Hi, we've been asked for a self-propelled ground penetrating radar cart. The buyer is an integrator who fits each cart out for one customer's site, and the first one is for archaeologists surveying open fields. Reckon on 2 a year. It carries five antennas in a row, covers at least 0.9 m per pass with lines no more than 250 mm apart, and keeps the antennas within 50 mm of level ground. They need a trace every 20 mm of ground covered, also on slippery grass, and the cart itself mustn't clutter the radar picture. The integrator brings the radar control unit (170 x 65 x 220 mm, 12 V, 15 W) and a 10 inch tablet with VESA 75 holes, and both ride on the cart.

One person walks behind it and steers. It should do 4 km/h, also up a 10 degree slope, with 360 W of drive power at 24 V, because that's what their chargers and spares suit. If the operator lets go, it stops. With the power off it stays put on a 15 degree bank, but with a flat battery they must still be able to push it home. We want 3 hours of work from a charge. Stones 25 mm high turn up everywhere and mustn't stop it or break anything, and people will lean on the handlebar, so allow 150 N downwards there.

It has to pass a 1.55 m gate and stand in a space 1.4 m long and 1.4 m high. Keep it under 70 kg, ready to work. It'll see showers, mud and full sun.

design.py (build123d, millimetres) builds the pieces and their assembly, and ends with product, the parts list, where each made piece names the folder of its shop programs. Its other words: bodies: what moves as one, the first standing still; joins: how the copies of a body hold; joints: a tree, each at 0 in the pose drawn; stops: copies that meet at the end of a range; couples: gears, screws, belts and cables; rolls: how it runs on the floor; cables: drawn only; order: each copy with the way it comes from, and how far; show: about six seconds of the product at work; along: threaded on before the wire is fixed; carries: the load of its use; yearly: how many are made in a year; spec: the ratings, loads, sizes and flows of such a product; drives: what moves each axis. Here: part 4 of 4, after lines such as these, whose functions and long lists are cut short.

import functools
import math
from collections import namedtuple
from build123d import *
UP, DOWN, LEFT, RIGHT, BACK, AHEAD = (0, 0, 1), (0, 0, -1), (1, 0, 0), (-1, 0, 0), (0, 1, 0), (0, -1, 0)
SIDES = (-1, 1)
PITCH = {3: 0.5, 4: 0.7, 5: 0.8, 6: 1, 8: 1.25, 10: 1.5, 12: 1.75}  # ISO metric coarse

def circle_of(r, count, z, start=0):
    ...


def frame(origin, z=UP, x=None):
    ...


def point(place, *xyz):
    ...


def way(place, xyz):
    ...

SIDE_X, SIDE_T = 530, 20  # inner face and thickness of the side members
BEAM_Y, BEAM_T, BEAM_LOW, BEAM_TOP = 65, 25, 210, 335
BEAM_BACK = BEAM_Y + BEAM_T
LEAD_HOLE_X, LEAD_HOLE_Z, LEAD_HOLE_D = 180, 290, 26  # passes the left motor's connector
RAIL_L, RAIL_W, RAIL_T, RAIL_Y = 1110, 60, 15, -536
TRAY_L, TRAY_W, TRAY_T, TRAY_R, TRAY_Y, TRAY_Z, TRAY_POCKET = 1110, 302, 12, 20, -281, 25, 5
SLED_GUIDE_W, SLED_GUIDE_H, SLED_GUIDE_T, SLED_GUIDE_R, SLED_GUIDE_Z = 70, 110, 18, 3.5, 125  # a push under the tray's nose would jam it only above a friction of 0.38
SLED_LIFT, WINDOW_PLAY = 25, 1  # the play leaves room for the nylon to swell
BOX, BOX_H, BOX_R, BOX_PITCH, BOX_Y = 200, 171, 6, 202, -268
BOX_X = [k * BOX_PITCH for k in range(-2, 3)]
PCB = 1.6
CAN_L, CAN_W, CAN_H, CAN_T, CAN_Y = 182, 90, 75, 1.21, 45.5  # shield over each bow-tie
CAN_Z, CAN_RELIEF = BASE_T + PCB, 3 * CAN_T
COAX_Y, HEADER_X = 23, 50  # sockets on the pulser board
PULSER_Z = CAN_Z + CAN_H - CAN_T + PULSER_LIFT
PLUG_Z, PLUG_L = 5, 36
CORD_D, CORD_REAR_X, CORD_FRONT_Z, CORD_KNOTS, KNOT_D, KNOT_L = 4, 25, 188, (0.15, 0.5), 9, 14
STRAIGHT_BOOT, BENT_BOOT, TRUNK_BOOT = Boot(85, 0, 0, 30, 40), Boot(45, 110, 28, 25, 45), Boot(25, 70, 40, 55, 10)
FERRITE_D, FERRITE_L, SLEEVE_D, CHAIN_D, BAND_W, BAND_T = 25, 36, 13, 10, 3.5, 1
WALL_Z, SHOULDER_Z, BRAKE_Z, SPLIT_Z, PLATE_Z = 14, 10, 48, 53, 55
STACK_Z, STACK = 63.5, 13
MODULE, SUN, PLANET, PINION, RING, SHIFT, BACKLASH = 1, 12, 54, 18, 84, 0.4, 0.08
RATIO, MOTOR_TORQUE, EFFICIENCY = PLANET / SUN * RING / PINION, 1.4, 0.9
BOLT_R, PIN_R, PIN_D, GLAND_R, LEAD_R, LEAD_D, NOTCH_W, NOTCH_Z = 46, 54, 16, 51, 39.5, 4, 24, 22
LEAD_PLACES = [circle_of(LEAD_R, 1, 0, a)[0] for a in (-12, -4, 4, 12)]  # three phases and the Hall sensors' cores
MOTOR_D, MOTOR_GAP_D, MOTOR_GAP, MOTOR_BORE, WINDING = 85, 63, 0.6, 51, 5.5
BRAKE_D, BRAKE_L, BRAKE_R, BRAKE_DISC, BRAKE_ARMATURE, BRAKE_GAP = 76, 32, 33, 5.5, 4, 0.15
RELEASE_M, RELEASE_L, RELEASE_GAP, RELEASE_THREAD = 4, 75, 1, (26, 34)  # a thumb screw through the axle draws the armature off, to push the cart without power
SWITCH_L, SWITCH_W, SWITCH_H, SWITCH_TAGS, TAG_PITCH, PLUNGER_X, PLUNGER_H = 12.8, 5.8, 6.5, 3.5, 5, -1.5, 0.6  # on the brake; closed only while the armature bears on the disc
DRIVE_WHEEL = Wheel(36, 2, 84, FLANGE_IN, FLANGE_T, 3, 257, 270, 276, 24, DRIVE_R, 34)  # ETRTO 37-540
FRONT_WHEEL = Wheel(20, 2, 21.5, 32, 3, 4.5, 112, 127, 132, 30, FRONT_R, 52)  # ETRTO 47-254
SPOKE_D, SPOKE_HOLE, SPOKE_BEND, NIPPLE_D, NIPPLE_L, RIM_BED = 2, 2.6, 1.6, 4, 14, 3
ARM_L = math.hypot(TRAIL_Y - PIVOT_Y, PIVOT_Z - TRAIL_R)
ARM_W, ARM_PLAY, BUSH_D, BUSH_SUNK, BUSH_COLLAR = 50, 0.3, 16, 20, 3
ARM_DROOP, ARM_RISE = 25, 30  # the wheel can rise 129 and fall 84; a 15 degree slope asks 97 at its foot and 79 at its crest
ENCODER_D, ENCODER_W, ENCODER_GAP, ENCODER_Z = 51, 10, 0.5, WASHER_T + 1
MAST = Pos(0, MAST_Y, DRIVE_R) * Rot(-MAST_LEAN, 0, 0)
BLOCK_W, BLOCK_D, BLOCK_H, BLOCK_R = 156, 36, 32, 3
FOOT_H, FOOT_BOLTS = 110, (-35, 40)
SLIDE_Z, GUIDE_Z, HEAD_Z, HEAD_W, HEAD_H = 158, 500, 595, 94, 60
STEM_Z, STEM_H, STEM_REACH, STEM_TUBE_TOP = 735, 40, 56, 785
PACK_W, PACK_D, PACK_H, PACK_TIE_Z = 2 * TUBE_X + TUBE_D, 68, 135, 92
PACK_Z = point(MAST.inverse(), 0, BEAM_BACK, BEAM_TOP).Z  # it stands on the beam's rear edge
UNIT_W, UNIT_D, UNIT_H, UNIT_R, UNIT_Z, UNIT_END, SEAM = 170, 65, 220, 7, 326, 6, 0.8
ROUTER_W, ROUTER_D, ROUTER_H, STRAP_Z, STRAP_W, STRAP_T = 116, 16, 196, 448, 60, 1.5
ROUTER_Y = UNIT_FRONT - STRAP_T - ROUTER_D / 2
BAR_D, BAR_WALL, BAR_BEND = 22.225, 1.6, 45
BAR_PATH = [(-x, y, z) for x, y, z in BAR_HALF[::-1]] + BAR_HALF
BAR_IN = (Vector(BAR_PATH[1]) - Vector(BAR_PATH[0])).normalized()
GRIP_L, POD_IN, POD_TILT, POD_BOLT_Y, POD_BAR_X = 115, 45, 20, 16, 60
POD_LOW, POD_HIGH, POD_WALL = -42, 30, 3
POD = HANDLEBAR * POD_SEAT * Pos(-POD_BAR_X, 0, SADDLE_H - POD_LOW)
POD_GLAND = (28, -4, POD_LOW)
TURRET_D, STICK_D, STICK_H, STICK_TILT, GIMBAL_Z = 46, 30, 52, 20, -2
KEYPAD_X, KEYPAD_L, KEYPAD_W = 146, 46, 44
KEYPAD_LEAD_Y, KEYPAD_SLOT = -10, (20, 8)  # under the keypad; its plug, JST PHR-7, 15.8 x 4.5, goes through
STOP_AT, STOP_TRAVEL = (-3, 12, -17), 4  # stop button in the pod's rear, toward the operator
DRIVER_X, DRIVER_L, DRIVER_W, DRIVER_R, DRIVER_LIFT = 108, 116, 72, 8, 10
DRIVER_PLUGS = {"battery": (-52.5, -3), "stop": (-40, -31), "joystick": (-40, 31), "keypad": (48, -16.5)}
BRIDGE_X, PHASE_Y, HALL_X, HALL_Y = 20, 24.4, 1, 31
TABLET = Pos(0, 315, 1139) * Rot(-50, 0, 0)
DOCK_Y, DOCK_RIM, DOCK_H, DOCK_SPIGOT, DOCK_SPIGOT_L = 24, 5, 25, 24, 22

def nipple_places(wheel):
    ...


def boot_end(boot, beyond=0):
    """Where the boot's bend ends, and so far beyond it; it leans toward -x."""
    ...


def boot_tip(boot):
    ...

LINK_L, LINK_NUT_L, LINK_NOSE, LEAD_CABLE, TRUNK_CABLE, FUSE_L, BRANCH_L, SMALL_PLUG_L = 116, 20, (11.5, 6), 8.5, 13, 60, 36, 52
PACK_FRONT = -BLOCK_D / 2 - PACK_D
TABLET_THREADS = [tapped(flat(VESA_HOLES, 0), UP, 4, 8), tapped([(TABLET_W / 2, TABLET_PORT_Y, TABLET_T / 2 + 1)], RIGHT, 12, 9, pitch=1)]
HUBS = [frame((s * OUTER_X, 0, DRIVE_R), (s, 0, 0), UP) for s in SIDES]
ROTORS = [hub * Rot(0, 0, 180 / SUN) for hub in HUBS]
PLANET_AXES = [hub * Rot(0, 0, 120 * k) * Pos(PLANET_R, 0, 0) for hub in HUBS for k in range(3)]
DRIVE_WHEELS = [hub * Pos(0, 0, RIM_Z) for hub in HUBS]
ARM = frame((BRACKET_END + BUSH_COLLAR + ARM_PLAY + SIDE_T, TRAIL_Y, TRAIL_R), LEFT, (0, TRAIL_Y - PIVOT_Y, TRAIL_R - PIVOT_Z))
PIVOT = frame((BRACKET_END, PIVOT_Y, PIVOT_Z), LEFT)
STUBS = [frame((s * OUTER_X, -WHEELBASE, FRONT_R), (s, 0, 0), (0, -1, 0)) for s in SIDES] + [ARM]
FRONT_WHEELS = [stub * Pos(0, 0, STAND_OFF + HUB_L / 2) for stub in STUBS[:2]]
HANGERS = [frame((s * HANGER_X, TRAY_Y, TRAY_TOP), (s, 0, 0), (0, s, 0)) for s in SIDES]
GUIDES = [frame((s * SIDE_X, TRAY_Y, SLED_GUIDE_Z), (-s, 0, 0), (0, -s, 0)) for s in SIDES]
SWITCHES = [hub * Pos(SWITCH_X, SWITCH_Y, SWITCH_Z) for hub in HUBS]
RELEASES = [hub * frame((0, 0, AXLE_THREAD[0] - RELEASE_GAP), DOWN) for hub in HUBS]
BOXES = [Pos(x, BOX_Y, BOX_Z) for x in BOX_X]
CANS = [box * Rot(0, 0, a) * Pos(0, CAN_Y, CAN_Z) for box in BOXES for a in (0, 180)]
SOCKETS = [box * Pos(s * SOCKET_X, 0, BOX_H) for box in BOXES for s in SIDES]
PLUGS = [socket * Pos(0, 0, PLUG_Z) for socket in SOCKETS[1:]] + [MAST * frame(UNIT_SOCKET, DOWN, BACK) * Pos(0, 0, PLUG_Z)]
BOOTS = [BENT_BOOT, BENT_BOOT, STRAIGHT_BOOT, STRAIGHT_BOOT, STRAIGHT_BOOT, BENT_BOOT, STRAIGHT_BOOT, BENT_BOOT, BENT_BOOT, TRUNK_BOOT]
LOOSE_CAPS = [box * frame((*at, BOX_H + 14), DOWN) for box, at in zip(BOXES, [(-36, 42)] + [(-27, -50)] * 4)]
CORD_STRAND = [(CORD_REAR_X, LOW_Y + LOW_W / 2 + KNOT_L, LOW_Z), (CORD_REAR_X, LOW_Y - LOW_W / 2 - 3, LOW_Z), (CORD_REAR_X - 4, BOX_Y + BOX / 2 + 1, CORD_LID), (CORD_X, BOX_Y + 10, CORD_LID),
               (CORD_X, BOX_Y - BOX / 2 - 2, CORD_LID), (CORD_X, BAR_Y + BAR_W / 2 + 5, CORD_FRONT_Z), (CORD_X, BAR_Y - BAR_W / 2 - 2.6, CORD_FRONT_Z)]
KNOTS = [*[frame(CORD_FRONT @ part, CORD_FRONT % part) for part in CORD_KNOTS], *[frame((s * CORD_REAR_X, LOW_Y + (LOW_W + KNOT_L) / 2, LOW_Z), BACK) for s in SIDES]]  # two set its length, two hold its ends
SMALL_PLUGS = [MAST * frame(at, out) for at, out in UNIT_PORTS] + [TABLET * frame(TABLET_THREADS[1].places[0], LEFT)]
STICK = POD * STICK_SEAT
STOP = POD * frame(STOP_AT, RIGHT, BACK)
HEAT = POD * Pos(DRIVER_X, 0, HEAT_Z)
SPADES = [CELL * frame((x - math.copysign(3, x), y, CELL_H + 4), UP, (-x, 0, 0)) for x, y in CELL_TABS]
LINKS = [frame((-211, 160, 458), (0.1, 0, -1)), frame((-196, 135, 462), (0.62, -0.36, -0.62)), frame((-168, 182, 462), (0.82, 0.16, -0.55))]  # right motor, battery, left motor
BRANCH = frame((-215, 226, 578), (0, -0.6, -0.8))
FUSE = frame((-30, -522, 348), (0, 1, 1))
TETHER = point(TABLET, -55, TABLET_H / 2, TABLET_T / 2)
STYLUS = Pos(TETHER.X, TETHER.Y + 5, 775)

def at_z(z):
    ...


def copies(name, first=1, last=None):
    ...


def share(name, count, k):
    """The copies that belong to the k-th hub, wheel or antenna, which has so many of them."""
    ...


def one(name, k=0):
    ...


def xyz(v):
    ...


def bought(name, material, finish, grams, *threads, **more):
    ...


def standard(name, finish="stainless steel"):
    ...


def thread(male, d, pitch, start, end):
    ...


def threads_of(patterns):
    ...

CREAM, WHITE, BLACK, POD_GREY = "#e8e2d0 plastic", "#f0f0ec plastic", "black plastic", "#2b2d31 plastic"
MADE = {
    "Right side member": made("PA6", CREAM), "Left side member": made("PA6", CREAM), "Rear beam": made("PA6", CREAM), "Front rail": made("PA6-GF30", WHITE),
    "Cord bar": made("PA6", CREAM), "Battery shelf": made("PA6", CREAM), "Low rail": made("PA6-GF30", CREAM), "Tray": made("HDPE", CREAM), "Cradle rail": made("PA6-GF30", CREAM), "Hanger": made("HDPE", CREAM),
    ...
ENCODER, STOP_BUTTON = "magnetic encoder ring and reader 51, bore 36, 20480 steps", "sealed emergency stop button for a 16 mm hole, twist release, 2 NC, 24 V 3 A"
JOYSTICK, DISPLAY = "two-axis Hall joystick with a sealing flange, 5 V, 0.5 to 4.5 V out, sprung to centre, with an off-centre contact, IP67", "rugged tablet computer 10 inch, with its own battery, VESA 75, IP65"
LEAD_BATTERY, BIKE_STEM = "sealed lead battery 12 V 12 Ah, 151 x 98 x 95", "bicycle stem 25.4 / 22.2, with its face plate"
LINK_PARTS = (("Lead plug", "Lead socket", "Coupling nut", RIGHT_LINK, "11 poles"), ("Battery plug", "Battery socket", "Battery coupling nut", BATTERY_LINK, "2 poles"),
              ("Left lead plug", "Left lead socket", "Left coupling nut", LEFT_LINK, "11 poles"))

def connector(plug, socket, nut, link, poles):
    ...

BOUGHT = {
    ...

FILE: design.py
    "Tube plug": bought("ribbed end plug for tube 25.4 x 1.6", "LDPE", WHITE, 1.5, flexible=True),
    "Pod bolt": standard("ISO7380 M5x45"), "Pod nut": standard("ISO7040 M5"), "Pod standoff": standard("STANDOFF M3x10"), "Driver screw": standard("ISO4762 M3x6"), "Pod screw": standard("TAPPING 2.9x13"),
    "Heat screw": standard("ISO7380 M3x8"), "Joystick screw": standard("TAPPING 2.9x13", "blackened steel"),
    "Gap filler": bought("thermal gap filler, two-part silicone, 3.5 W/m K", "silicone", "grey silicone", 26), "Pod seal": bought("closed-cell foam strip 2 x 2, self-adhesive", "foam", "black foam", 0.3),
    "Pod gland": bought("nylon cable gland M20 x 1.5, for 13 mm cable, IP68", "pa6", BLACK, 10, thread(True, 20, 1.5, 0, -9)),
    "Pod gland nut": bought("gland locknut M20 x 1.5, nylon", "pa6", BLACK, 2, thread(False, 20, 1.5, 0, 5)),
    "Joystick body": bought(JOYSTICK, "pa6", BLACK, 40), "Joystick gimbal": bought(JOYSTICK, "pa6", BLACK, 3), "Joystick lever": bought(JOYSTICK, "pa6", BLACK, 14),
    "Keypad": bought("membrane keypad, three keys and five lamps, self-adhesive, lead with JST PHR-7 plug", "PET", "#1b1b1d plastic", 4),
    "Stop button body": bought(STOP_BUTTON, "pa6", BLACK, 10, thread(True, 16, 1, -9.5, -0.5)), "Stop button head": bought(STOP_BUTTON, "pa6", "red plastic", 6),
    "Stop button nut": bought(STOP_BUTTON, "pa6", "grey plastic", 1.5, thread(False, 16, 1, 0, 4)),
    "Mount insert": standard("INSERT M6x12", "brass"), "Dock screw": standard("ISO4762 M4x12"), "Tablet": bought(DISPLAY, "magnesium case", "#18181b plastic", 1050, *threads_of(TABLET_THREADS)),
    "Tablet bezel": bought(DISPLAY, "magnesium", "#a9adb3 paint", 80), "Tablet screen": bought(DISPLAY, "glass", "#101418 plastic", 150), "Screen gasket": bought(DISPLAY, "rubber", "black rubber", 10),
    "Stylus": bought("stylus with coiled tether", "ABS", BLACK, 5),
    "Battery pad": bought("hook-and-loop pad, self-adhesive, 145 x 98", "pa66", "#1b1b1d plastic", 12),
    "Radar battery": bought(LEAD_BATTERY, "ABS case with lead plates", "#c9ccc8 plastic", 3500), "Radar battery lid": bought(LEAD_BATTERY, "ABS", "#1b1b1d plastic", 150),
    "Minus spade": bought("insulated spade receptacle 6.3", "brass", BLACK, 1.5), "Plus spade": bought("insulated spade receptacle 6.3", "brass", "red plastic", 1.5),
    "Fuse holder": bought("in-line fuse holder with 5 A fuse", "pa6", BLACK, 12), "Branch boot": bought("shrink breakout boot, three ways", "rubber", "black rubber", 6),
    **{name: piece for parts in LINK_PARTS for name, piece in connector(*parts).items()},
}
HANDS = ("right", "left")
SPOKED = (("Drive", "drive", DRIVE_WHEEL), ("Front", "front", FRONT_WHEEL))


def laced(kind, k):
    """Spokes, nipples, rim and tyre of one wheel."""
    name, small, wheel = kind
    return [*share(f"Outer {small} spoke", wheel.spokes // 2, k), *share(f"Inner {small} spoke", wheel.spokes // 2, k), *share(f"{name} nipple", wheel.spokes, k), one(f"{name} rim", k), one(f"{name} tyre", k)]


def hinge(name, on, at, **more):
    return {"name": name, "type": "hinge", "on": on, "moves": name, "at": xyz(at.position), "axis": list(LEFT), **more}


RELEASE_TURN = round(360 * RELEASE_GAP / PITCH[RELEASE_M])
bodies, joins, joints, stops, couples, drives = {"frame": ["Rear beam-1"]}, [], [], [], [], []
for k, hand in enumerate(HANDS):
    wheel, rotor, front, release = f"{hand} wheel", f"{hand} rotor", f"{hand} front wheel", f"{hand} brake release"
    bodies[wheel] = [*(one(n, k) for n in ("Hub shell", "End cover", "Ring gear", "Cover O-ring", "Lip seal", "Main bearing outer", "Stub bearing outer")),
                     *(copy for n in ("Ring bush", "Ring bush core", "Ring screw", "Cover screw") for copy in share(n, 6, k)), *laced(SPOKED[0], k)]
    bodies[rotor] = [*(one(n, k) for n in ("Rotor shaft", "Rotor hub", "Rotor spacer", "Magnet rotor", "Rotor key", "Brake key", "Brake disc", "Rotor bearing inner")), one("Small bearing inner", 6 + k)]
    bodies[front] = [one("Front hub", k), *share("Front bearing outer", 2, k), *laced(SPOKED[1], k)]
    joints += [hinge(wheel, "frame", HUBS[k]), hinge(rotor, "frame", HUBS[k]), hinge(front, "frame", STUBS[k])]
    bodies[release] = [one("Release screw", k)]
    joints.append(hinge(release, "frame", RELEASES[k], type="screw", axis=xyz(way(HUBS[k], UP)), pitch=PITCH[RELEASE_M], range=[0, RELEASE_TURN], holds_by=[one("Release screw", k), one("Release seal", k)]))
    stops.append({"joint": release, "at": RELEASE_TURN, "between": [one("Release screw", k), one("Drive axle", k)]})
    drives.append({"joint": wheel, "by": [one("Stator stack", k), one("Magnet rotor", k)], "rated": round(MOTOR_TORQUE * RATIO * EFFICIENCY), "peak": 60, "speed": 340, "brake": True})
    for n in range(3 * k, 3 * k + 3):
        planet = f"{hand} planet {n % 3 + 1}"
        bodies[planet] = [one(name, n) for name in ("Planet shaft", "Planet wheel", "Planet key", "Small bearing inner", "Planet bearing inner")]
        joints.append(hinge(planet, "frame", PLANET_AXES[n]))
        couples += [{"follows": planet, "drive": wheel, "ratio": RING / PINION, "between": [one("Planet shaft", n), one("Ring gear", k)]},
                    {"follows": rotor, "drive": planet, "ratio": -PLANET / SUN, "between": [one("Rotor shaft", k), one("Planet wheel", n)]}]
        joins += [[copy, one("Planet shaft", n), "press"] for copy in bodies[planet][1:]]
    joins += [[one(a, k), one(b, k), how] for a, b, how in (
        ("Drive axle", "Brake casing", "press"), ("Stator stack", "Motor casing", "glue"), ("Magnet rotor", "Rotor hub", "glue"), ("Rotor hub", "Rotor shaft", "press"),
        ("Rotor key", "Rotor shaft", "press"), ("Brake key", "Rotor shaft", "press"), ("Brake disc", "Rotor shaft", "press"), ("Rotor bearing inner", "Rotor shaft", "press"),
        ("Main bearing inner", "Motor casing", "glue"), ("Main bearing outer", "Hub shell", "glue"), ("Lip seal", "Hub shell", "press"), ("Stub bearing outer", "End cover", "press"),
        ("Release seal", "Drive axle", "press"))]
    joins += [[one("Small bearing inner", 6 + k), one("Rotor shaft", k), "press"], *[[ring, one("Front hub", k), "press"] for ring in share("Front bearing outer", 2, k)],
              *[[bush, one("Bearing plate", k), "glue"] for bush in share("Lead bush", 4, k)], *[[bush, one("Ring gear", k), "press"] for bush in share("Ring bush", 6, k)]]
ANTENNA_PIECES = {"Antenna base": 1, "Antenna gasket": 1, "Element board": 1, "Can contact": 4, "Shield can": 2, "Feed grommet": 2, "Absorber": 2, "Can standoff": 4, "Antenna post": 4, "Base screw": 4, "Pulser board": 1,
                  "Pulser screw": 4, "Antenna cover": 1, "Lid screw": 4, "Bollard": 1, "Bollard screw": 1, "Antenna socket": 2, "Socket nut": 2, "Dust cap": 1}
BOOT_NAMES = [one({BENT_BOOT: "Bent boot", STRAIGHT_BOOT: "Straight boot", TRUNK_BOOT: "Trunk boot"}[boot], BOOTS[:n].count(boot)) for n, boot in enumerate(BOOTS)]
bodies["sled"] = ["Tray-1", *copies("Cradle rail", 1, 2), *copies("Hanger", 1, 2), *copies("Tray washer", 1, 10), *copies("Tray screw", 1, 10), *copies("Hanger screw", 1, 8),
                  *(copy for name, count in ANTENNA_PIECES.items() for copy in copies(name, 1, count * len(BOXES))), *copies("Screw cap", 1, 4), "End cap-1", *copies("Antenna plug", 1, 9), *BOOT_NAMES[:9],
                  *(one("Cord knot", len(KNOTS) * k) for k in range(len(BOXES)))]
joints.append({"name": "sled", "type": "slide", "on": "frame", "moves": "sled", "at": [0, TRAY_Y, SLED_GUIDE_Z], "axis": list(UP), "range": [0, SLED_LIFT], "holds_by": "load"})
stops += [{"joint": "sled", "at": at, "between": ["Hanger-1", "Sled guide-1"]} for at in (0, SLED_LIFT)]
bodies["trailing arm"] = ["Trailing arm-1", "Stub axle-3", *copies("Stub washer", 3, 4), "Outer spacer-3", "Stub nut-3", "Axle cap-3", "Measuring wheel core-1", "Encoder reader-1", *copies("Reader screw", 1, 2)]
bodies["measuring wheel"] = ["Measuring wheel rim-1", "Measuring tyre-1", "Encoder ring-1"]
bodies["joystick drive"], bodies["joystick steer"], bodies["stop button"] = ["Joystick gimbal-1"], ["Joystick lever-1"], ["Stop button head-1"]
joints += [hinge("trailing arm", "frame", PIVOT, range=[-ARM_DROOP, ARM_RISE], holds_by="load"), hinge("measuring wheel", "trailing arm", ARM),
           *[hinge(name, on_body, STICK * at_z(GIMBAL_Z), axis=xyz(way(STICK, axis)), range=[-STICK_TILT, STICK_TILT], holds_by="hand")
             for name, on_body, axis in (("joystick drive", "frame", BACK), ("joystick steer", "joystick drive", LEFT))],
           {"name": "stop button", "type": "slide", "on": "frame", "moves": "stop button", "at": xyz(STOP.position), "axis": xyz(way(STOP, DOWN)), "range": [0, STOP_TRAVEL],
            "holds_by": ["Stop button head-1", "Stop button body-1"]}]
stops += [*[{"joint": "trailing arm", "at": at, "between": ["Trailing arm-1", "Stop screw-1"]} for at in (-ARM_DROOP, ARM_RISE)],
          {"joint": "stop button", "at": STOP_TRAVEL, "between": ["Stop button head-1", "Stop button body-1"]}]
for n in range(10):
    joins += [[one("Absorber", n), one("Shield can", n), "glue"], *[[standoff, one("Shield can", n), "press"] for standoff in share("Can standoff", 2, n)],
              *[[contact, one("Element board", n // 2), "glue"] for contact in share("Can contact", 2, n)]]
joins += [["Sill pad-1", "Left side member-1", "glue"], *[[cap, "Antenna cover-1", "glue"] for cap in copies("Screw cap", 1, 4)]]
joins += [[boot, one("Antenna plug", n), "glue"] for n, boot in enumerate(BOOT_NAMES)]
for k in range(5):
    joins += [[one("Antenna base", k), "Tray-1", "rests"], [one("Dust cap", k), one("Antenna cover", k), "rests"]]
# The radar battery is held by hook-and-loop, not by its weight alone, and the inserts are melted in
joins += [["Bracket dowel-1", "Arm bracket-1", "press"], ["Encoder ring-1", "Measuring wheel rim-1", "glue"],
          ["Battery tie-1", "Drive battery-1", "tie"], *[["Battery tie-1", tube, "tie"] for tube in copies("Outer tube", 1, 2)], ["Router strap-1", "Router-1", "tie"], ["Router strap-1", "Control unit-1", "glue"],
          ["Stem-1", "Stem tube-1", "clamp"], ["Stem-1", "Handlebar-1", "clamp"], ["Grip-1", "Handlebar-1", "press"], *[[standoff, "Heat plate-1", "press"] for standoff in copies("Pod standoff", 1, 4)],
          *[[insert, "Tablet mount-1", "press"] for insert in copies("Mount insert", 1, 2)], ["Bar plug-1", "Handlebar-1", "press"],
          *[[one("Tube plug", n), one("Outer tube", n % 2), "press"] for n in range(4)], ["Keypad-1", "Pod cover-1", "glue"], ["Gap filler-1", "Heat plate-1", "glue"], ["Pod seal-1", "Pod base-1", "glue"], ["Battery pad-1", "Front rail-1", "glue"], ["Radar battery-1", "Battery pad-1", "rests"],
          ["Minus spade-1", "Radar battery lid-1", "press"], ["Plus spade-1", "Radar battery lid-1", "press"]]


# ---- Order of assembly
# The tie bolts, the tray's and the hubs' screws and the torque pins go in with thread-locking sealant, the casings' joints with flange sealant, and the gears with grease; none of these is drawn
# The heat plate and the screws through the antennas' and the pod's walls are bedded in silicone, which is not drawn
def put(names, side=UP, travel=30, at=Location()):
    return {"put": [names] if isinstance(names, str) else names, "from": xyz(way(at, side)), "travel": travel}


def start(*names):
    return {"put": list(names)}


def laid(names, how):
    return {"put": [names] if isinstance(names, str) else names, "in_place": how}


def group(name, steps, side=UP, travel=30, at=Location()):
    return [{"group": name, "steps": steps}, put(f"@{name}", side, travel, at)]


def bearing(name, n):
    return [one(f"{name} bearing inner", n), one(f"{name} bearing outer", n)]


def lacing(kind, k, at):
    name, small, wheel = kind
    spokes = laced(kind, k)[:wheel.spokes]
    return [*[laid(each, "threaded") for each in spokes], put(one(f"{name} rim", k), UP, 60, at),
            *[put(each, UP, NIPPLE_L + 6, at * place) for each, place in zip(share(f"{name} nipple", wheel.spokes, k), nipple_places(wheel))], laid(one(f"{name} tyre", k), "opened")]


def drive_wheel_steps(k):
    """Each bearing is pressed on or in by its turning ring alone, and slides into its other seat; three 3 mm pins hold the planets in time until the holding plate is screwed down.

    The retaining compound goes on the motor casing's seat alone, and the lip seal follows when it has set, over the clean and greased track.
    """
    hub, hand = HUBS[k], HANDS[k]
    inboard, outboard = (lambda names, travel, side=side: put(names, side, travel, hub) for side in (DOWN, UP))
    magnets = [start(one("Rotor hub", k)), inboard(one("Magnet rotor", k), 20)]
    rotor = [start(one("Rotor shaft", k)), inboard(bearing("Rotor", k), 55), inboard(one("Rotor spacer", k), 50), put(one("Rotor key", k), LEFT, 5, ROTORS[k]), *group(f"{hand} magnets", magnets, DOWN, 50, hub),
             inboard(bearing("Small", 6 + k), 20), put(one("Brake key", k), LEFT, 5, ROTORS[k])]
    planets = [start(one("Holding plate", k))]
    for n in range(3 * k, 3 * k + 3):
        planets += [inboard(bearing("Planet", n), 8), outboard(one("Planet shaft", n), 25), put(one("Planet key", n), LEFT, 5, PLANET_AXES[n]), inboard(one("Planet wheel", n), 18), inboard(bearing("Small", n), 8)]
    core = [start(one("Motor casing", k)), inboard([one(n, k) for n in ("Stator stack", "Stator windings", "Hall board")], 35), *group(f"{hand} rotor", rotor, DOWN, 50, hub),
            outboard(share("Gear post", 3, k), 5), *group(f"{hand} planets", planets, UP, 20, hub), outboard(share("Post screw", 3, k), 27)]
    casing = [start(one("Brake casing", k)), outboard(one("Drive axle", k), 95), outboard(one("Release seal", k), 45), inboard(share("Torque pin", 2, k), 17), inboard(one("Motor gland", k), 10)]
    ring = [start(one("Ring gear", k)), *[outboard([bush, core], 12) for bush, core in zip(share("Ring bush", 6, k), share("Ring bush core", 6, k))]]
    cover = [start(one("End cover", k)), inboard(bearing("Stub", k), 18), *group(f"{hand} ring", ring, DOWN, 20, hub), outboard(share("Ring screw", 6, k), 14), inboard(one("Cover O-ring", k), 6)]
    return [start(one("Hub shell", k)), *lacing(SPOKED[0], k, DRIVE_WHEELS[k]), outboard(bearing("Main", k), 40), *group(f"{hand} motor", core, UP, 75, hub), inboard(one("Lip seal", k), 20),
            inboard(one("Bearing plate", k), 20), inboard(share("Lead bush", 4, k), 10), inboard([one(n, k) for n in ("Brake disc", "Brake armature", "Brake body", "Release switch")], 14), inboard(share("Brake screw", 3, k), 37), *group(f"{hand} casing", casing, DOWN, 38, hub),
            inboard(share("Casing screw", 6, k), 55), *group(f"{hand} cover", cover, UP, 20, hub), outboard(share("Cover screw", 6, k), 22)]


def front_wheel_steps(k):
    at = FRONT_WHEELS[k]
    return [start(one("Front hub", k)), *lacing(SPOKED[1], k, at), put(bearing("Front", 2 * k), DOWN, 10, at), put(one("Inner spacer", k), UP, 80, at), put(bearing("Front", 2 * k + 1), UP, 10, at)]


def axle_end(k):
    return [put(one("Outer spacer", k), UP, 38, STUBS[k]), put(one("Stub nut", k), UP, 30, STUBS[k]), put(one("Axle cap", k), UP, 14, STUBS[k])]


def antenna_steps(k):
    cans = [step for n in (2 * k, 2 * k + 1) for step in group(f"can {n + 1}", [start(one("Shield can", n)), put(share("Can standoff", 2, n), UP, 3), laid(one("Feed grommet", n), "opened"), put(one("Absorber", n), DOWN, CAN_H)], UP, 10)]
    lid = [start(one("Antenna cover", k)), put(share("Antenna socket", 2, k), UP, 14), put(share("Socket nut", 2, k), DOWN, BOX_H), put(one("Bollard", k), UP, 5), put(one("Bollard screw", k), DOWN, BOX_H)]
    return [start(one("Antenna base", k)), put(one("Antenna gasket", k), UP, 5), put(one("Element board", k), UP, 5), put(share("Can contact", 4, k), UP, 5), *cans, put(share("Antenna post", 4, k), UP, CAN_H + 5), put(share("Base screw", 4, k), DOWN, 22),
            put(one("Pulser board", k), UP, 90), put(share("Pulser screw", 4, k), UP, 90), *group(f"lid {k + 1}", lid, UP, BOX_H), put(share("Lid screw", 4, k), UP, 22)]


tray_steps = [start("Tray-1"), put(copies("Cradle rail", 1, 2), UP, 5), put(copies("Tray washer", 1, 10), DOWN, 6), put(copies("Tray screw", 1, 10), DOWN, 27),
              *[put(names, UP, travel, at) for k, at in enumerate(HANGERS) for names, travel in ((one("Hanger", k), 5), (share("Hanger screw", 4, k), 32))]]
trail_wheel_steps = [start("Measuring wheel core-1", "Measuring wheel rim-1", "Measuring tyre-1"), put("Encoder ring-1", DOWN, 12, ARM)]
arm_steps = [start("Trailing arm-1"), put("Encoder reader-1", UP, 5, ARM), put(copies("Reader screw", 1, 2), UP, 26, ARM), put("Stub washer-3", DOWN, 5, ARM), put("Stub axle-3", DOWN, 163, ARM),
             put("Stub washer-4", UP, 140, ARM), *group("measuring wheel", trail_wheel_steps, UP, 140, ARM), *axle_end(2)]
bracket_steps = [start("Arm bracket-1"), put("Bracket dowel-1", AHEAD, 14), put("Stop screw-1", LEFT, 27), put("Arm bush-1", LEFT, BUSH_SUNK + 2), *group("arm", arm_steps, LEFT, 25),
                 put("Pivot washer-1", LEFT, 5), put("Pivot screw-1", LEFT, 162), put("Pivot washer-2", RIGHT, 20), put("Pivot nut-1", RIGHT, 18)]
mast_steps = [start("Mast foot-1"), put(copies("Outer tube", 1, 2), UP, FOOT_H + 5, MAST), put("Mast cheek-1", RIGHT, 5), put("Mast cheek-2", LEFT, 5),
              *[put(names, (s, 0, 0), 72) for k, s in enumerate(SIDES) for names in (one("Foot washer", k), [one("Foot bolt", k), one("Foot knob", k)])],
              put("Mast block-1", UP, GUIDE_Z, MAST), put("Mast block-2", UP, BLOCK_H + 2, MAST), put(copies("Inner tube", 1, 2), UP, GUIDE_Z, MAST),
              put("Head block-1", UP, HEAD_H + 2, MAST), put("Stem tube-1", UP, HEAD_H + 2, MAST), put(copies("Block screw", 1, 9), AHEAD, 47, MAST), put(copies("Block nut", 1, 9), BACK, 11, MAST),
              put(copies("Tube plug", 1, 2), DOWN, 10, MAST), put(copies("Tube plug", 3, 4), UP, 10, MAST)]
unit_steps = [start("Control unit-1"), put("Unit clip-1", BACK, UNIT_D + 5, MAST), put("Clip screw-1", RIGHT, 10), put("Clip screw-2", LEFT, 10), put("Router-1", AHEAD, 5, MAST), laid("Router strap-1", "wound")]

pod_cover_steps = [start("Pod cover-1"), put(["Joystick body-1", "Joystick gimbal-1", "Joystick lever-1"], UP, 28, STICK), put(copies("Joystick screw", 1, 3), UP, 15, STICK), put("Keypad-1", UP, 5, POD)]
heat_steps = [start("Heat plate-1"), put(copies("Pod standoff", 1, 4), DOWN, DRIVER_LIFT + 2, POD)]
pod_steps = [put("Pod saddle-1", UP, 12, POD), put("Pod base-1", UP, 5, POD), put("Pod gland-1", DOWN, 11, POD), put("Pod gland nut-1", UP, 45, POD),
             put(["Stop button body-1", "Stop button head-1"], UP, 36, STOP), {"put": ["Stop button nut-1"], "path": [xyz(way(STOP, DOWN) * 33), xyz(way(POD, UP) * 30)]},
             *group("heat plate", heat_steps, UP, 60, POD), put(copies("Heat screw", 1, 2), DOWN, 20, POD), put(copies("Pod bolt", 1, 2), UP, 85, POD), put(copies("Pod nut", 1, 2), DOWN, 12, POD),
             put("Gap filler-1", UP, 45, POD), put("Drive board-1", UP, 45, POD), put(copies("Driver screw", 1, 4), UP, 45, POD),
             put("Pod seal-1", UP, 5, POD), *group("pod cover", pod_cover_steps, UP, 15, POD), put(copies("Pod screw", 1, 3), DOWN, 55, POD)]
tablet_steps = [start("Tablet-1", "Tablet bezel-1", "Screen gasket-1", "Tablet screen-1"), put("Tablet dock-1", DOWN, 25, TABLET), put(copies("Dock screw", 1, 4), DOWN, 45, TABLET)]
order = [start("Rear beam-1"), put("Right side member-1", RIGHT, 8), put("Low rail-1", LEFT, 8), put("Left side member-1", LEFT, 8), put(copies("Tie nut", 1, 2), AHEAD, BEAM_T),
         *[put(one(name, k), (s, 0, 0), travel) for k, s in enumerate(SIDES) for name, travel in (("Tie washer", 5), ("Tie bolt", 162), ("Low rail screw", 42))],
         put("Front rail-1", UP, 5), put(["Cord bar-1"], DOWN, 5), put("Battery shelf-1", DOWN, RAIL_T + 2), put(copies("Rail screw", 1, 10), UP, 32),
         put("Sill pad-1", RIGHT, 5), *group("tray", tray_steps, DOWN, 60), *[put(names, UP, travel, at) for k, at in enumerate(GUIDES) for names, travel in ((one("Sled guide", k), SLED_GUIDE_T), (share("Guide screw", 4, k), 32))]]
for k, hand in enumerate(HANDS):
    order += [put(one("Collar", k), UP, SIDE_T + 2, HUBS[k]), *group(f"{hand} drive wheel", drive_wheel_steps(k), UP, 55, HUBS[k]), put(one("Axle washer", k), DOWN, 24, HUBS[k]), put(one("Axle nut", k), DOWN, 22, HUBS[k]),
              put(one("Release screw", k), UP, RELEASE_L + 2, RELEASES[k]), put(one("Stub washer", k), DOWN, 5, STUBS[k]),
              put(one("Stub axle", k), DOWN, 163, STUBS[k]), put(one("Axle spacer", k), UP, 140, STUBS[k]), *group(f"{hand} front wheel", front_wheel_steps(k), UP, 125, STUBS[k]), *axle_end(k)]
order += [*group("measuring arm", bracket_steps, BACK, 14), put("Beam knob-5", AHEAD, 47)]
for k in range(5):
    order += [*group(f"antenna {k + 1}", antenna_steps(k), UP, 200), laid(share("Cord knot", len(KNOTS), k), "tied")]
order += [*group("mast", mast_steps, BACK, 20), put(copies("Beam knob", 1, 4), AHEAD, 47), put("Drive battery-1", AHEAD, 30, MAST), laid("Battery tie-1", "tied"),
          put(copies("Saddle washer", 1, 2), AHEAD, 8, MAST), *group("control unit", unit_steps, AHEAD, 20, MAST), put(copies("Saddle washer", 3, 4), BACK, 8, MAST), put(copies("Unit screw", 1, 4), BACK, 47, MAST),
          put("Stem-1", UP, 80, MAST), put(copies("Stem screw", 5, 6), RIGHT, 20), put("Handlebar-1", AHEAD, 15, MAST), put("Stem plate-1", AHEAD, 15, MAST), put(copies("Stem screw", 1, 4), AHEAD, 26, MAST),
          put("Grip-1", tuple((Vector(BAR_PATH[-1]) - Vector(BAR_PATH[-2])).normalized()), GRIP_L + 2), put("Bar plug-1", tuple(-BAR_IN), 10), *pod_steps,
          put("Tablet mount-1", UP, 36, MAST), put("Mount insert-1", AHEAD, 14, TABLET), put("Mount insert-2", RIGHT, 14), put("Mount knob-1", RIGHT, 18), *group("tablet", tablet_steps, UP, DOCK_SPIGOT_L + 2, TABLET), put("Dock knob-1", AHEAD, 22, TABLET),
          put("End cap-1", UP, 14), put(copies("Dust cap", 1, 5), UP, 5), put(copies("Screw cap", 1, 4), UP, 5)]
for n, (plug, boot) in enumerate(zip(PLUGS, BOOT_NAMES)):
    order += group(f"plug {n + 1}", [start(one("Antenna plug", n)), put(boot, UP, 5, plug)], UP, 14, plug)
order += [*[put(one("Small plug", n), UP, 10, at) for n, at in enumerate(SMALL_PLUGS)], put("Stylus-1", DOWN, 5),
          put([one(plug) for plug, *_ in LINK_PARTS], AHEAD, 5), *[put([one(socket), one(nut)], UP, 18, at) for (_, socket, nut, *_), at in zip(LINK_PARTS, LINKS)], put("Branch boot-1", UP, 5), put("Fuse holder-1", UP, 5),
          put("Battery pad-1", UP, 5), put(["Radar battery-1", "Radar battery lid-1"], UP, 5), put("Minus spade-1", LEFT, 10, SPADES[0]), put("Plus spade-1", LEFT, 10, SPADES[1])]


# ---- Cables
def cable(d, finish, first, *through, body="frame", ends_on=("frame", 0), step=6):
    """A smooth run between two places whose z axes point along the cable, with a point every so many diameters; its last points may ride on another body."""
    *via, last = through
    run = Edge.make_spline([first.position, *map(Vector, via), last.position], tangents=[way(first, UP), way(last, DOWN)], scale=False)
    count = max(round(run.length / (step * d)), len(via) + 1)
    return {"d": d, "finish": finish, "through": [[ends_on[0] if n > count - ends_on[1] else body, xyz(run @ (n / count)), xyz(run % (n / count))] for n in range(count + 1)]}


def chain_cable(first, *via, last, step, body="sled"):
    """From the back of one antenna plug through its boot to the back of the next, which is on the sled."""
    inside = [[PLUGS[n] * at_z(PLUG_L) * at for at in (Location(), at_z(BOOTS[n].straight), boot_end(BOOTS[n]))[:2 + bool(BOOTS[n].angle)]] for n in (first, last)]
    run = cable(CHAIN_D, GREY, TIPS[first], *via, TIPS[last], body=body, ends_on=("sled", 1), step=step)
    lead_in, lead_out = ([[rides, xyz(at.position), xyz(way(at, heading))] for at in places] for rides, places, heading in ((body, inside[0], UP), ("sled", inside[1][::-1], DOWN)))
    return {**run, "through": lead_in + run["through"] + lead_out}


def shock_cord(x):
    """An elastic loop from the low rail over the lid, past the bollard and round the cord bar; stretched by a third, and by 39% when the sled is lifted."""
    loop = FilletPolyline(*CORD_STRAND, *[(-a, y, z) for a, y, z in CORD_STRAND[::-1]], radius=3).wire()
    ends = [knot * at_z(s * KNOT_L / 2) for knot in KNOTS[:2] for s in SIDES]
    marks = sorted({0, 1, *(round(loop.param_at_point(p), 6) for p in [*(edge @ 0 for edge in loop.edges()), *(end.position for end in ends)])})
    on_sled = lambda p: ends[1].position.Y - 1 < p.Y < BOX_Y + BOX / 2 + 5
    return {"d": CORD_D, "finish": SHEATH, "through": [["sled" if on_sled(loop @ t) else "frame", xyz(loop @ t + Vector(x, 0, 0)), xyz(loop % t)] for t in marks]}


def plugged(run, link, first):
    """The lead runs on to the contacts in the middle of its connector."""
    contacts = [["frame", xyz(point(link, 0, 0, LINK_L / 2)), xyz(way(link, UP))]]
    return {**run, "through": contacts + run["through"] if first else run["through"] + contacts}


def on_mast(*places):
    return [point(MAST, *p) for p in places]


def lead_sling():
    """A cord, hitched round the handlebar on each side of the stem, that holds up the network lead."""
    hitch = lambda x: [MAST * Pos(x + CORD_D * n / 8, -STEM_REACH, STEM_Z) * Rot(45 * n, 0, 0) * Pos(0, math.copysign(BAR_D / 2 + CORD_D / 2 + 0.2, x), 0) for n in range(9)]
    right, left = hitch(-30), hitch(26)
    return cable(CORD_D, SHEATH, right[0] * frame((0, 0, 0), DOWN), *(at.position for at in right[1:]), *on_mast((-23, -71, 716), (-11, -77, 691), (-5, -66, 677), (8, -51, 687), (23, -43, 712)), *(at.position for at in left[:-1]),
                 left[-1] * frame((0, 0, 0), DOWN), step=2)


SHEATH, GREY, RED, BLUE = "black rubber", "#8b8e8c rubber", "red plastic", "#2a7fe0 plastic"
TIPS = [plug * at_z(PLUG_L) * boot_tip(boot) for plug, boot in zip(PLUGS, BOOTS)]
PLUG_TAILS = [plug * at_z(SMALL_PLUG_L) for plug in SMALL_PLUGS]
SPLICE = BRANCH * at_z(BRANCH_L / 2)
BRANCH_ENDS = [SPLICE * Pos(p) for p in circle_of(5, 3, 0, 150)]
GLAND_END = Pos(GLAND_R, 0, SHOULDER_Z + 8)
MOTOR_GLANDS = [hub * GLAND_END * frame((0, 0, 0), DOWN) for hub in HUBS]
MOTOR_CORES = [(2.4, RED, (1.6, -2)), (2.4, RED, (-0.9, -1.3)), (2.4, RED, (-0.9, 1.3)), (2.5, BLUE, (1.6, 2))]  # diameter, colour, place in the gland
SOCKET_LOOP = [(54, 20, 137), (50, 52, 133), (28, 63, 132), (12, 42, 131), (12, 0, 131), (14, -42, 131), (34, -58, 130), (52, -40, 128), (50, -14, 119)]  # 300 long: the cover can stand beside its base
ROUTER_TOP = MAST * Pos(0, ROUTER_Y, UNIT_Z + (UNIT_H + ROUTER_H) / 2)
DRIVER_TOP = HEAT * at_z(DRIVER_LIFT + PCB)
POD_INLET = POD * Pos(POD_GLAND) * at_z(9)
COIL_R, COIL_PITCH, COIL_TURNS = 5.5, 13, 19
coil = [STYLUS.position + (COIL_R * math.sin(n * math.pi / 2), -COIL_R * math.cos(n * math.pi / 2), 28 + COIL_PITCH * n / 4) for n in range(4 * COIL_TURNS)]

# Supply rails
#   24 V (29.4 V charged), held to 30 A by the controller: drive battery (fuse, protection) > battery plug > trunk, 2 x 2.5 mm2 > drive board J1 > main relay > link of the six half bridges.
#     The link is first charged through the stop button and 47 ohm (0.6 A at most, time constant 43 ms); the relay closes after 0.3 s, and only on less than 1.5 V.
#     The link has four hybrid capacitors of 3.7 A ripple each, a suppressor diode, and a chopper that opens at 32 V without the controller.
#   24 V control rail, 1.6 A: J1 > 2 A fuse > power switch, which the keypad's power key latches and which takes microamperes when off > relay coil, brakes and regulator.
#   5 V, 0.1 A: the drive board's regulator; it feeds the controller, joystick, keypad and Hall sensors.
#   12 V, 2.5 A: radar battery > 5 A fuse > control unit; that feeds the antenna chain, the encoder and the router. The tablet has its own battery.
# Loads and inputs
#   Right motor: bridges U1-U3 on J2; left motor: U4-U6 on J3; 9 A rated, 22 A peak, 10 kHz; trunk > lead plug or left lead plug > motor lead, 3 x 1.5 + 8 x 0.25 mm2 > gland.
#   Release switches: J4 and J5, by the eighth core and the Hall sensors' ground. If one is open while the coils are off (a release screw turned in, a broken core), nothing drives and the keypad's lamps flash.
#   Joystick on J6, keypad on J7. The cart drives only while the stick is held off its centre, which closes a contact of its own, and both axes read 0.3 to 4.7 V; an open core reads 0 V.
#   The stop button on J8 has two contacts, which the turning motors cannot feed: one drops the main relay and also holds the controller in reset, which shuts the bridges even if the relay sticks; the other is in the brakes' feed.
#   Encoder: the control unit's wheel input. Antennas: grey trunk and four jumpers, socket to pulser board, coaxial leads to the bow-ties.
cables = [
    cable(TRUNK_CABLE, SHEATH, POD_INLET * frame((0, 0, 0), DOWN), point(POD_INLET, 0, 0, -40), (-290, 318, 950), (-268, 291, 826), (-250, 267, 690), BRANCH.position, SPLICE * frame((0, 0, 0), DOWN)),
    *[plugged(cable(LEAD_CABLE, SHEATH, end, point(end, 0, 0, BRANCH_L / 2), link * frame((0, 0, 0), DOWN), step=3), link, False) for end, link in zip(BRANCH_ENDS, LINKS)],
    *[plugged(cable(LEAD_CABLE, SHEATH, link * at_z(LINK_L), *run, step=3), link, True) for link, run in zip(LINKS, (
        [(-196, 145, 240), (-200, 80, 182), (-215, 32, 238), (-250, 25, 322), (-364, 22, 382), (-470, 5, 368), point(MOTOR_GLANDS[0], 0, 0, 34), MOTOR_GLANDS[0]],
        [(-89, 57, 361), (-60, 34, 385), (-51, 29, 455), (-46, 91, 508), MAST * Pos(-45, PACK_FRONT + PACK_D / 2, PACK_Z + PACK_H)],
        [(10, 205, 362), (120, 175, 320), (LEAD_HOLE_X - 3, BEAM_BACK, LEAD_HOLE_Z), (LEAD_HOLE_X + 8, BEAM_Y - 8, LEAD_HOLE_Z), (298, 30, 300), (440, 18, 332), point(MOTOR_GLANDS[1], 0, 0, 34), MOTOR_GLANDS[1]]))],
    *[cable(d, finish, hub * GLAND_END * Pos(at), point(hub, x + 0.6, 0.98 * y, BRAKE_Z - 6), point(hub, x, y, BRAKE_Z), hub * frame((x, y, STACK_Z - WINDING - 1.2), DOWN), step=2)
      for hub in HUBS for (d, finish, at), (x, y, _) in zip(MOTOR_CORES, LEAD_PLACES)],
    *[cable(2.6, SHEATH, hub * GLAND_END * Pos(-3.1, 0, 0), hub * frame((BRAKE_D / 2, 0, NOTCH_Z + 6), LEFT), step=2) for hub in HUBS],
    *[cable(1.1, BLUE, hub * GLAND_END * Pos(0.6 * (s - 1), 3.6, 0), switch * frame((s * TAG_PITCH / 2, 0, -SWITCH_H - SWITCH_TAGS / 2), AHEAD), step=3) for hub, switch in zip(HUBS, SWITCHES) for s in SIDES],
    *[cable(3, finish, POD_INLET * Pos(4.6, 1.6 * s, 0), *[point(POD_INLET, x, 1.6 * s + part * (1 + 2 * s), z) for x, part, z in ((4.4, 0, 7), (7.9, 0.15, 15.3), (16, 0.5, 18.8), (24.1, 0.85, 15.3))],
            DRIVER_TOP * Pos(DRIVER_PLUGS["battery"]) * Pos(0, 3.6 * s, 0), step=2) for s, finish in zip(SIDES, (RED, SHEATH))],
    *[cable(5.2, SHEATH, POD_INLET * Pos(0, 3.9 * s, 0), point(POD, 30, 4 * s - 4, -14), point(POD, 50, 12 * s - 2, -1), point(POD, 104, 19 * s, -2), DRIVER_TOP * Pos(BRIDGE_X, s * PHASE_Y, 0), step=3) for s in SIDES],
    *[cable(3.3, BLUE, POD_INLET * Pos(-4.4, 1.7 * s, 0), point(POD, 25, 3 * s - 4, -8), point(POD, 44, 15 * s - 1, 5), point(POD, 88, 29 * s, -1), DRIVER_TOP * Pos(HALL_X, s * HALL_Y, 0), step=3) for s in SIDES],
    # the joystick's and the keypad's leads lie in loops, so that the cover can lie beside the base while they are plugged in
    cable(2.5, SHEATH, STICK * frame((8, 0, -26), DOWN), *[point(POD, *p) for p in ((68, 3, 6), (100, 5, 10), (140, 8, 11), (152, 20, 11), (138, 31, 10), (84, 34, 7))], DRIVER_TOP * Pos(DRIVER_PLUGS["joystick"]), step=4),
    cable(2, SHEATH, POD * frame((KEYPAD_X, KEYPAD_LEAD_Y, POD_HIGH), DOWN), *[point(POD, *p) for p in ((138, -9, 17), (100, -8, 14), (88, -18, 13), (100, -28, 11), (144, -22, 6))], DRIVER_TOP * Pos(DRIVER_PLUGS["keypad"]), step=4),
    cable(3, RED, STOP * frame((0, 0, -28), DOWN), *[point(POD, *p) for p in ((40, 9, -17), (45, -8, -19), (52, -25, -12), (63, -31, -11))], DRIVER_TOP * Pos(DRIVER_PLUGS["stop"]), step=3),
    chain_cable(0, (-446, -268, 504), (-411, -268, 540), (-357, -268, 516), last=1, step=3),
    chain_cable(2, (-138, -268, 490), (-101, -268, 512), (-64, -268, 490), last=3, step=3),
    chain_cable(4, (56, -293, 482), (46, -306, 533), (33, -270, 558), (35, -231, 534), (60, -244, 477), last=5, step=2),
    chain_cable(6, (252, -286, 484), (228, -310, 545), (199, -272, 565), (204, -233, 539), (256, -250, 483), last=7, step=2),
    chain_cable(9, (-5, -30, 400), (30, -60, 335), (95, -80, 325), (140, -140, 400), (215, -195, 440), (330, -210, 420), (440, -215, 400), (480, -235, 450), (440, -262, 506), (393, -268, 489), last=8, step=3, body="frame"),
    *[cable(5, GREY, socket * frame((0, 0, -12), DOWN), *[point(box, s * x, y, z) for x, y, z in SOCKET_LOOP], box * Pos(s * HEADER_X, 0, PULSER_Z + PCB), body="sled", step=4)
      for n, socket in enumerate(SOCKETS) for box, s in [(BOXES[n // 2], SIDES[n % 2])]],
    *[cable(1.8, "#c9a06a plastic", can * Pos(0, COAX_Y - CAN_Y, PULSER_Z + PCB - CAN_Z), point(can, 0, -11, CAN_H + 24), point(can, 0, 0, CAN_H + 8), point(can, 0, 0, CAN_H - 10), can, body="sled") for can in CANS],
    *[cable(1.2, SHEATH, cap * frame((0, 0, 11), point(cap.inverse(), socket.position.X, socket.position.Y, cap.position.Z)) * at_z(13.5), socket * frame((0, 0, 1.5), point(socket.inverse(), cap.position.X, cap.position.Y, socket.position.Z)) * at_z(14), body="sled")
      for cap, socket in zip(LOOSE_CAPS, SOCKETS[::2])],
    *[cable(2.2, finish, spade * frame((22, 0, 0), LEFT), via, FUSE * frame((x, 0, 0), DOWN)) for finish, spade, via, x in ((SHEATH, SPADES[0], (-22, -570, 323), 1.3), (BLUE, SPADES[1], (-8, -570, 323), -1.3))],
    cable(5, SHEATH, FUSE * at_z(FUSE_L), (-30, -400, 432), (-30, -178, 524), (-28, -10, 606), *on_mast((-30, -112, 400), (-55, -108, 520), (-69, -111, 605), (-62, -77, 638)), PLUG_TAILS[2], step=4),
    cable(5, SHEATH, PLUG_TAILS[1], *on_mast((27, -54, 652), (-5, -66, 684), (-33, -79, 657), (-37, -90, 590)), ROUTER_TOP * Pos(-40, 0, 0), step=4),
    cable(3.5, SHEATH, PLUG_TAILS[3], (212, 315, 1110), (200, 290, 1040), (150, 262, 965), (70, 200, 905), ROUTER_TOP * Pos(10, 0, 0)),
    cable(4, SHEATH, PLUG_TAILS[0], (72, 112, 500), (115, 115, 410), (230, 150, 345), (360, 135, 325), (415, 120, 290), point(ARM, -ARM_L, 0, 17), point(ARM, -190, 0, 6), point(ARM, -100, 0, 5),
          ARM * frame((-ENCODER_D / 2 - ENCODER_GAP - 25, 0, 5), RIGHT), ends_on=("trailing arm", 9)),  # it crosses to the arm on the pivot's axis, so the swing only bends it
    *[shock_cord(x) for x in BOX_X], lead_sling(),
    cable(1.5, SHEATH, STYLUS * at_z(-3), *coil, frame(TETHER, way(TABLET, BACK)), step=8),
]


product = {
    "name": "Self-propelled five-antenna ground radar cart",
    "yearly": 2,
    "pieces": {**{name: {"folder": name.lower().replace(" ", "_"), **piece} for name, piece in MADE.items()}, **BOUGHT},
    "bodies": bodies, "joins": joins, "joints": joints, "couples": couples, "drives": drives,
    "stops": stops,
    "rolls": {"along": list(AHEAD), "wheels": [*[[f"{hand} wheel", one("Drive tyre", k)] for k, hand in enumerate(HANDS)], *[[f"{hand} front wheel", one("Front tyre", k)] for k, hand in enumerate(HANDS)],
                                               ["measuring wheel", "Measuring tyre-1"]]},
    "cables": cables,
    "order": order,
    "show": [{"move": {"joystick drive": 18}, "seconds": 0.6}, {"move": {"roll": 1000}, "seconds": 2.4}, {"move": {"joystick drive": -18}, "seconds": 0.6}, {"move": {"roll": 0}, "seconds": 2},
             {"move": {"joystick drive": 0}, "seconds": 0.4}],
    "carries": [{"on": ["Handlebar-1"], "newtons": 150}],
    "spec": {"grams": 56000, "volts": 24, "watts": 360},
}
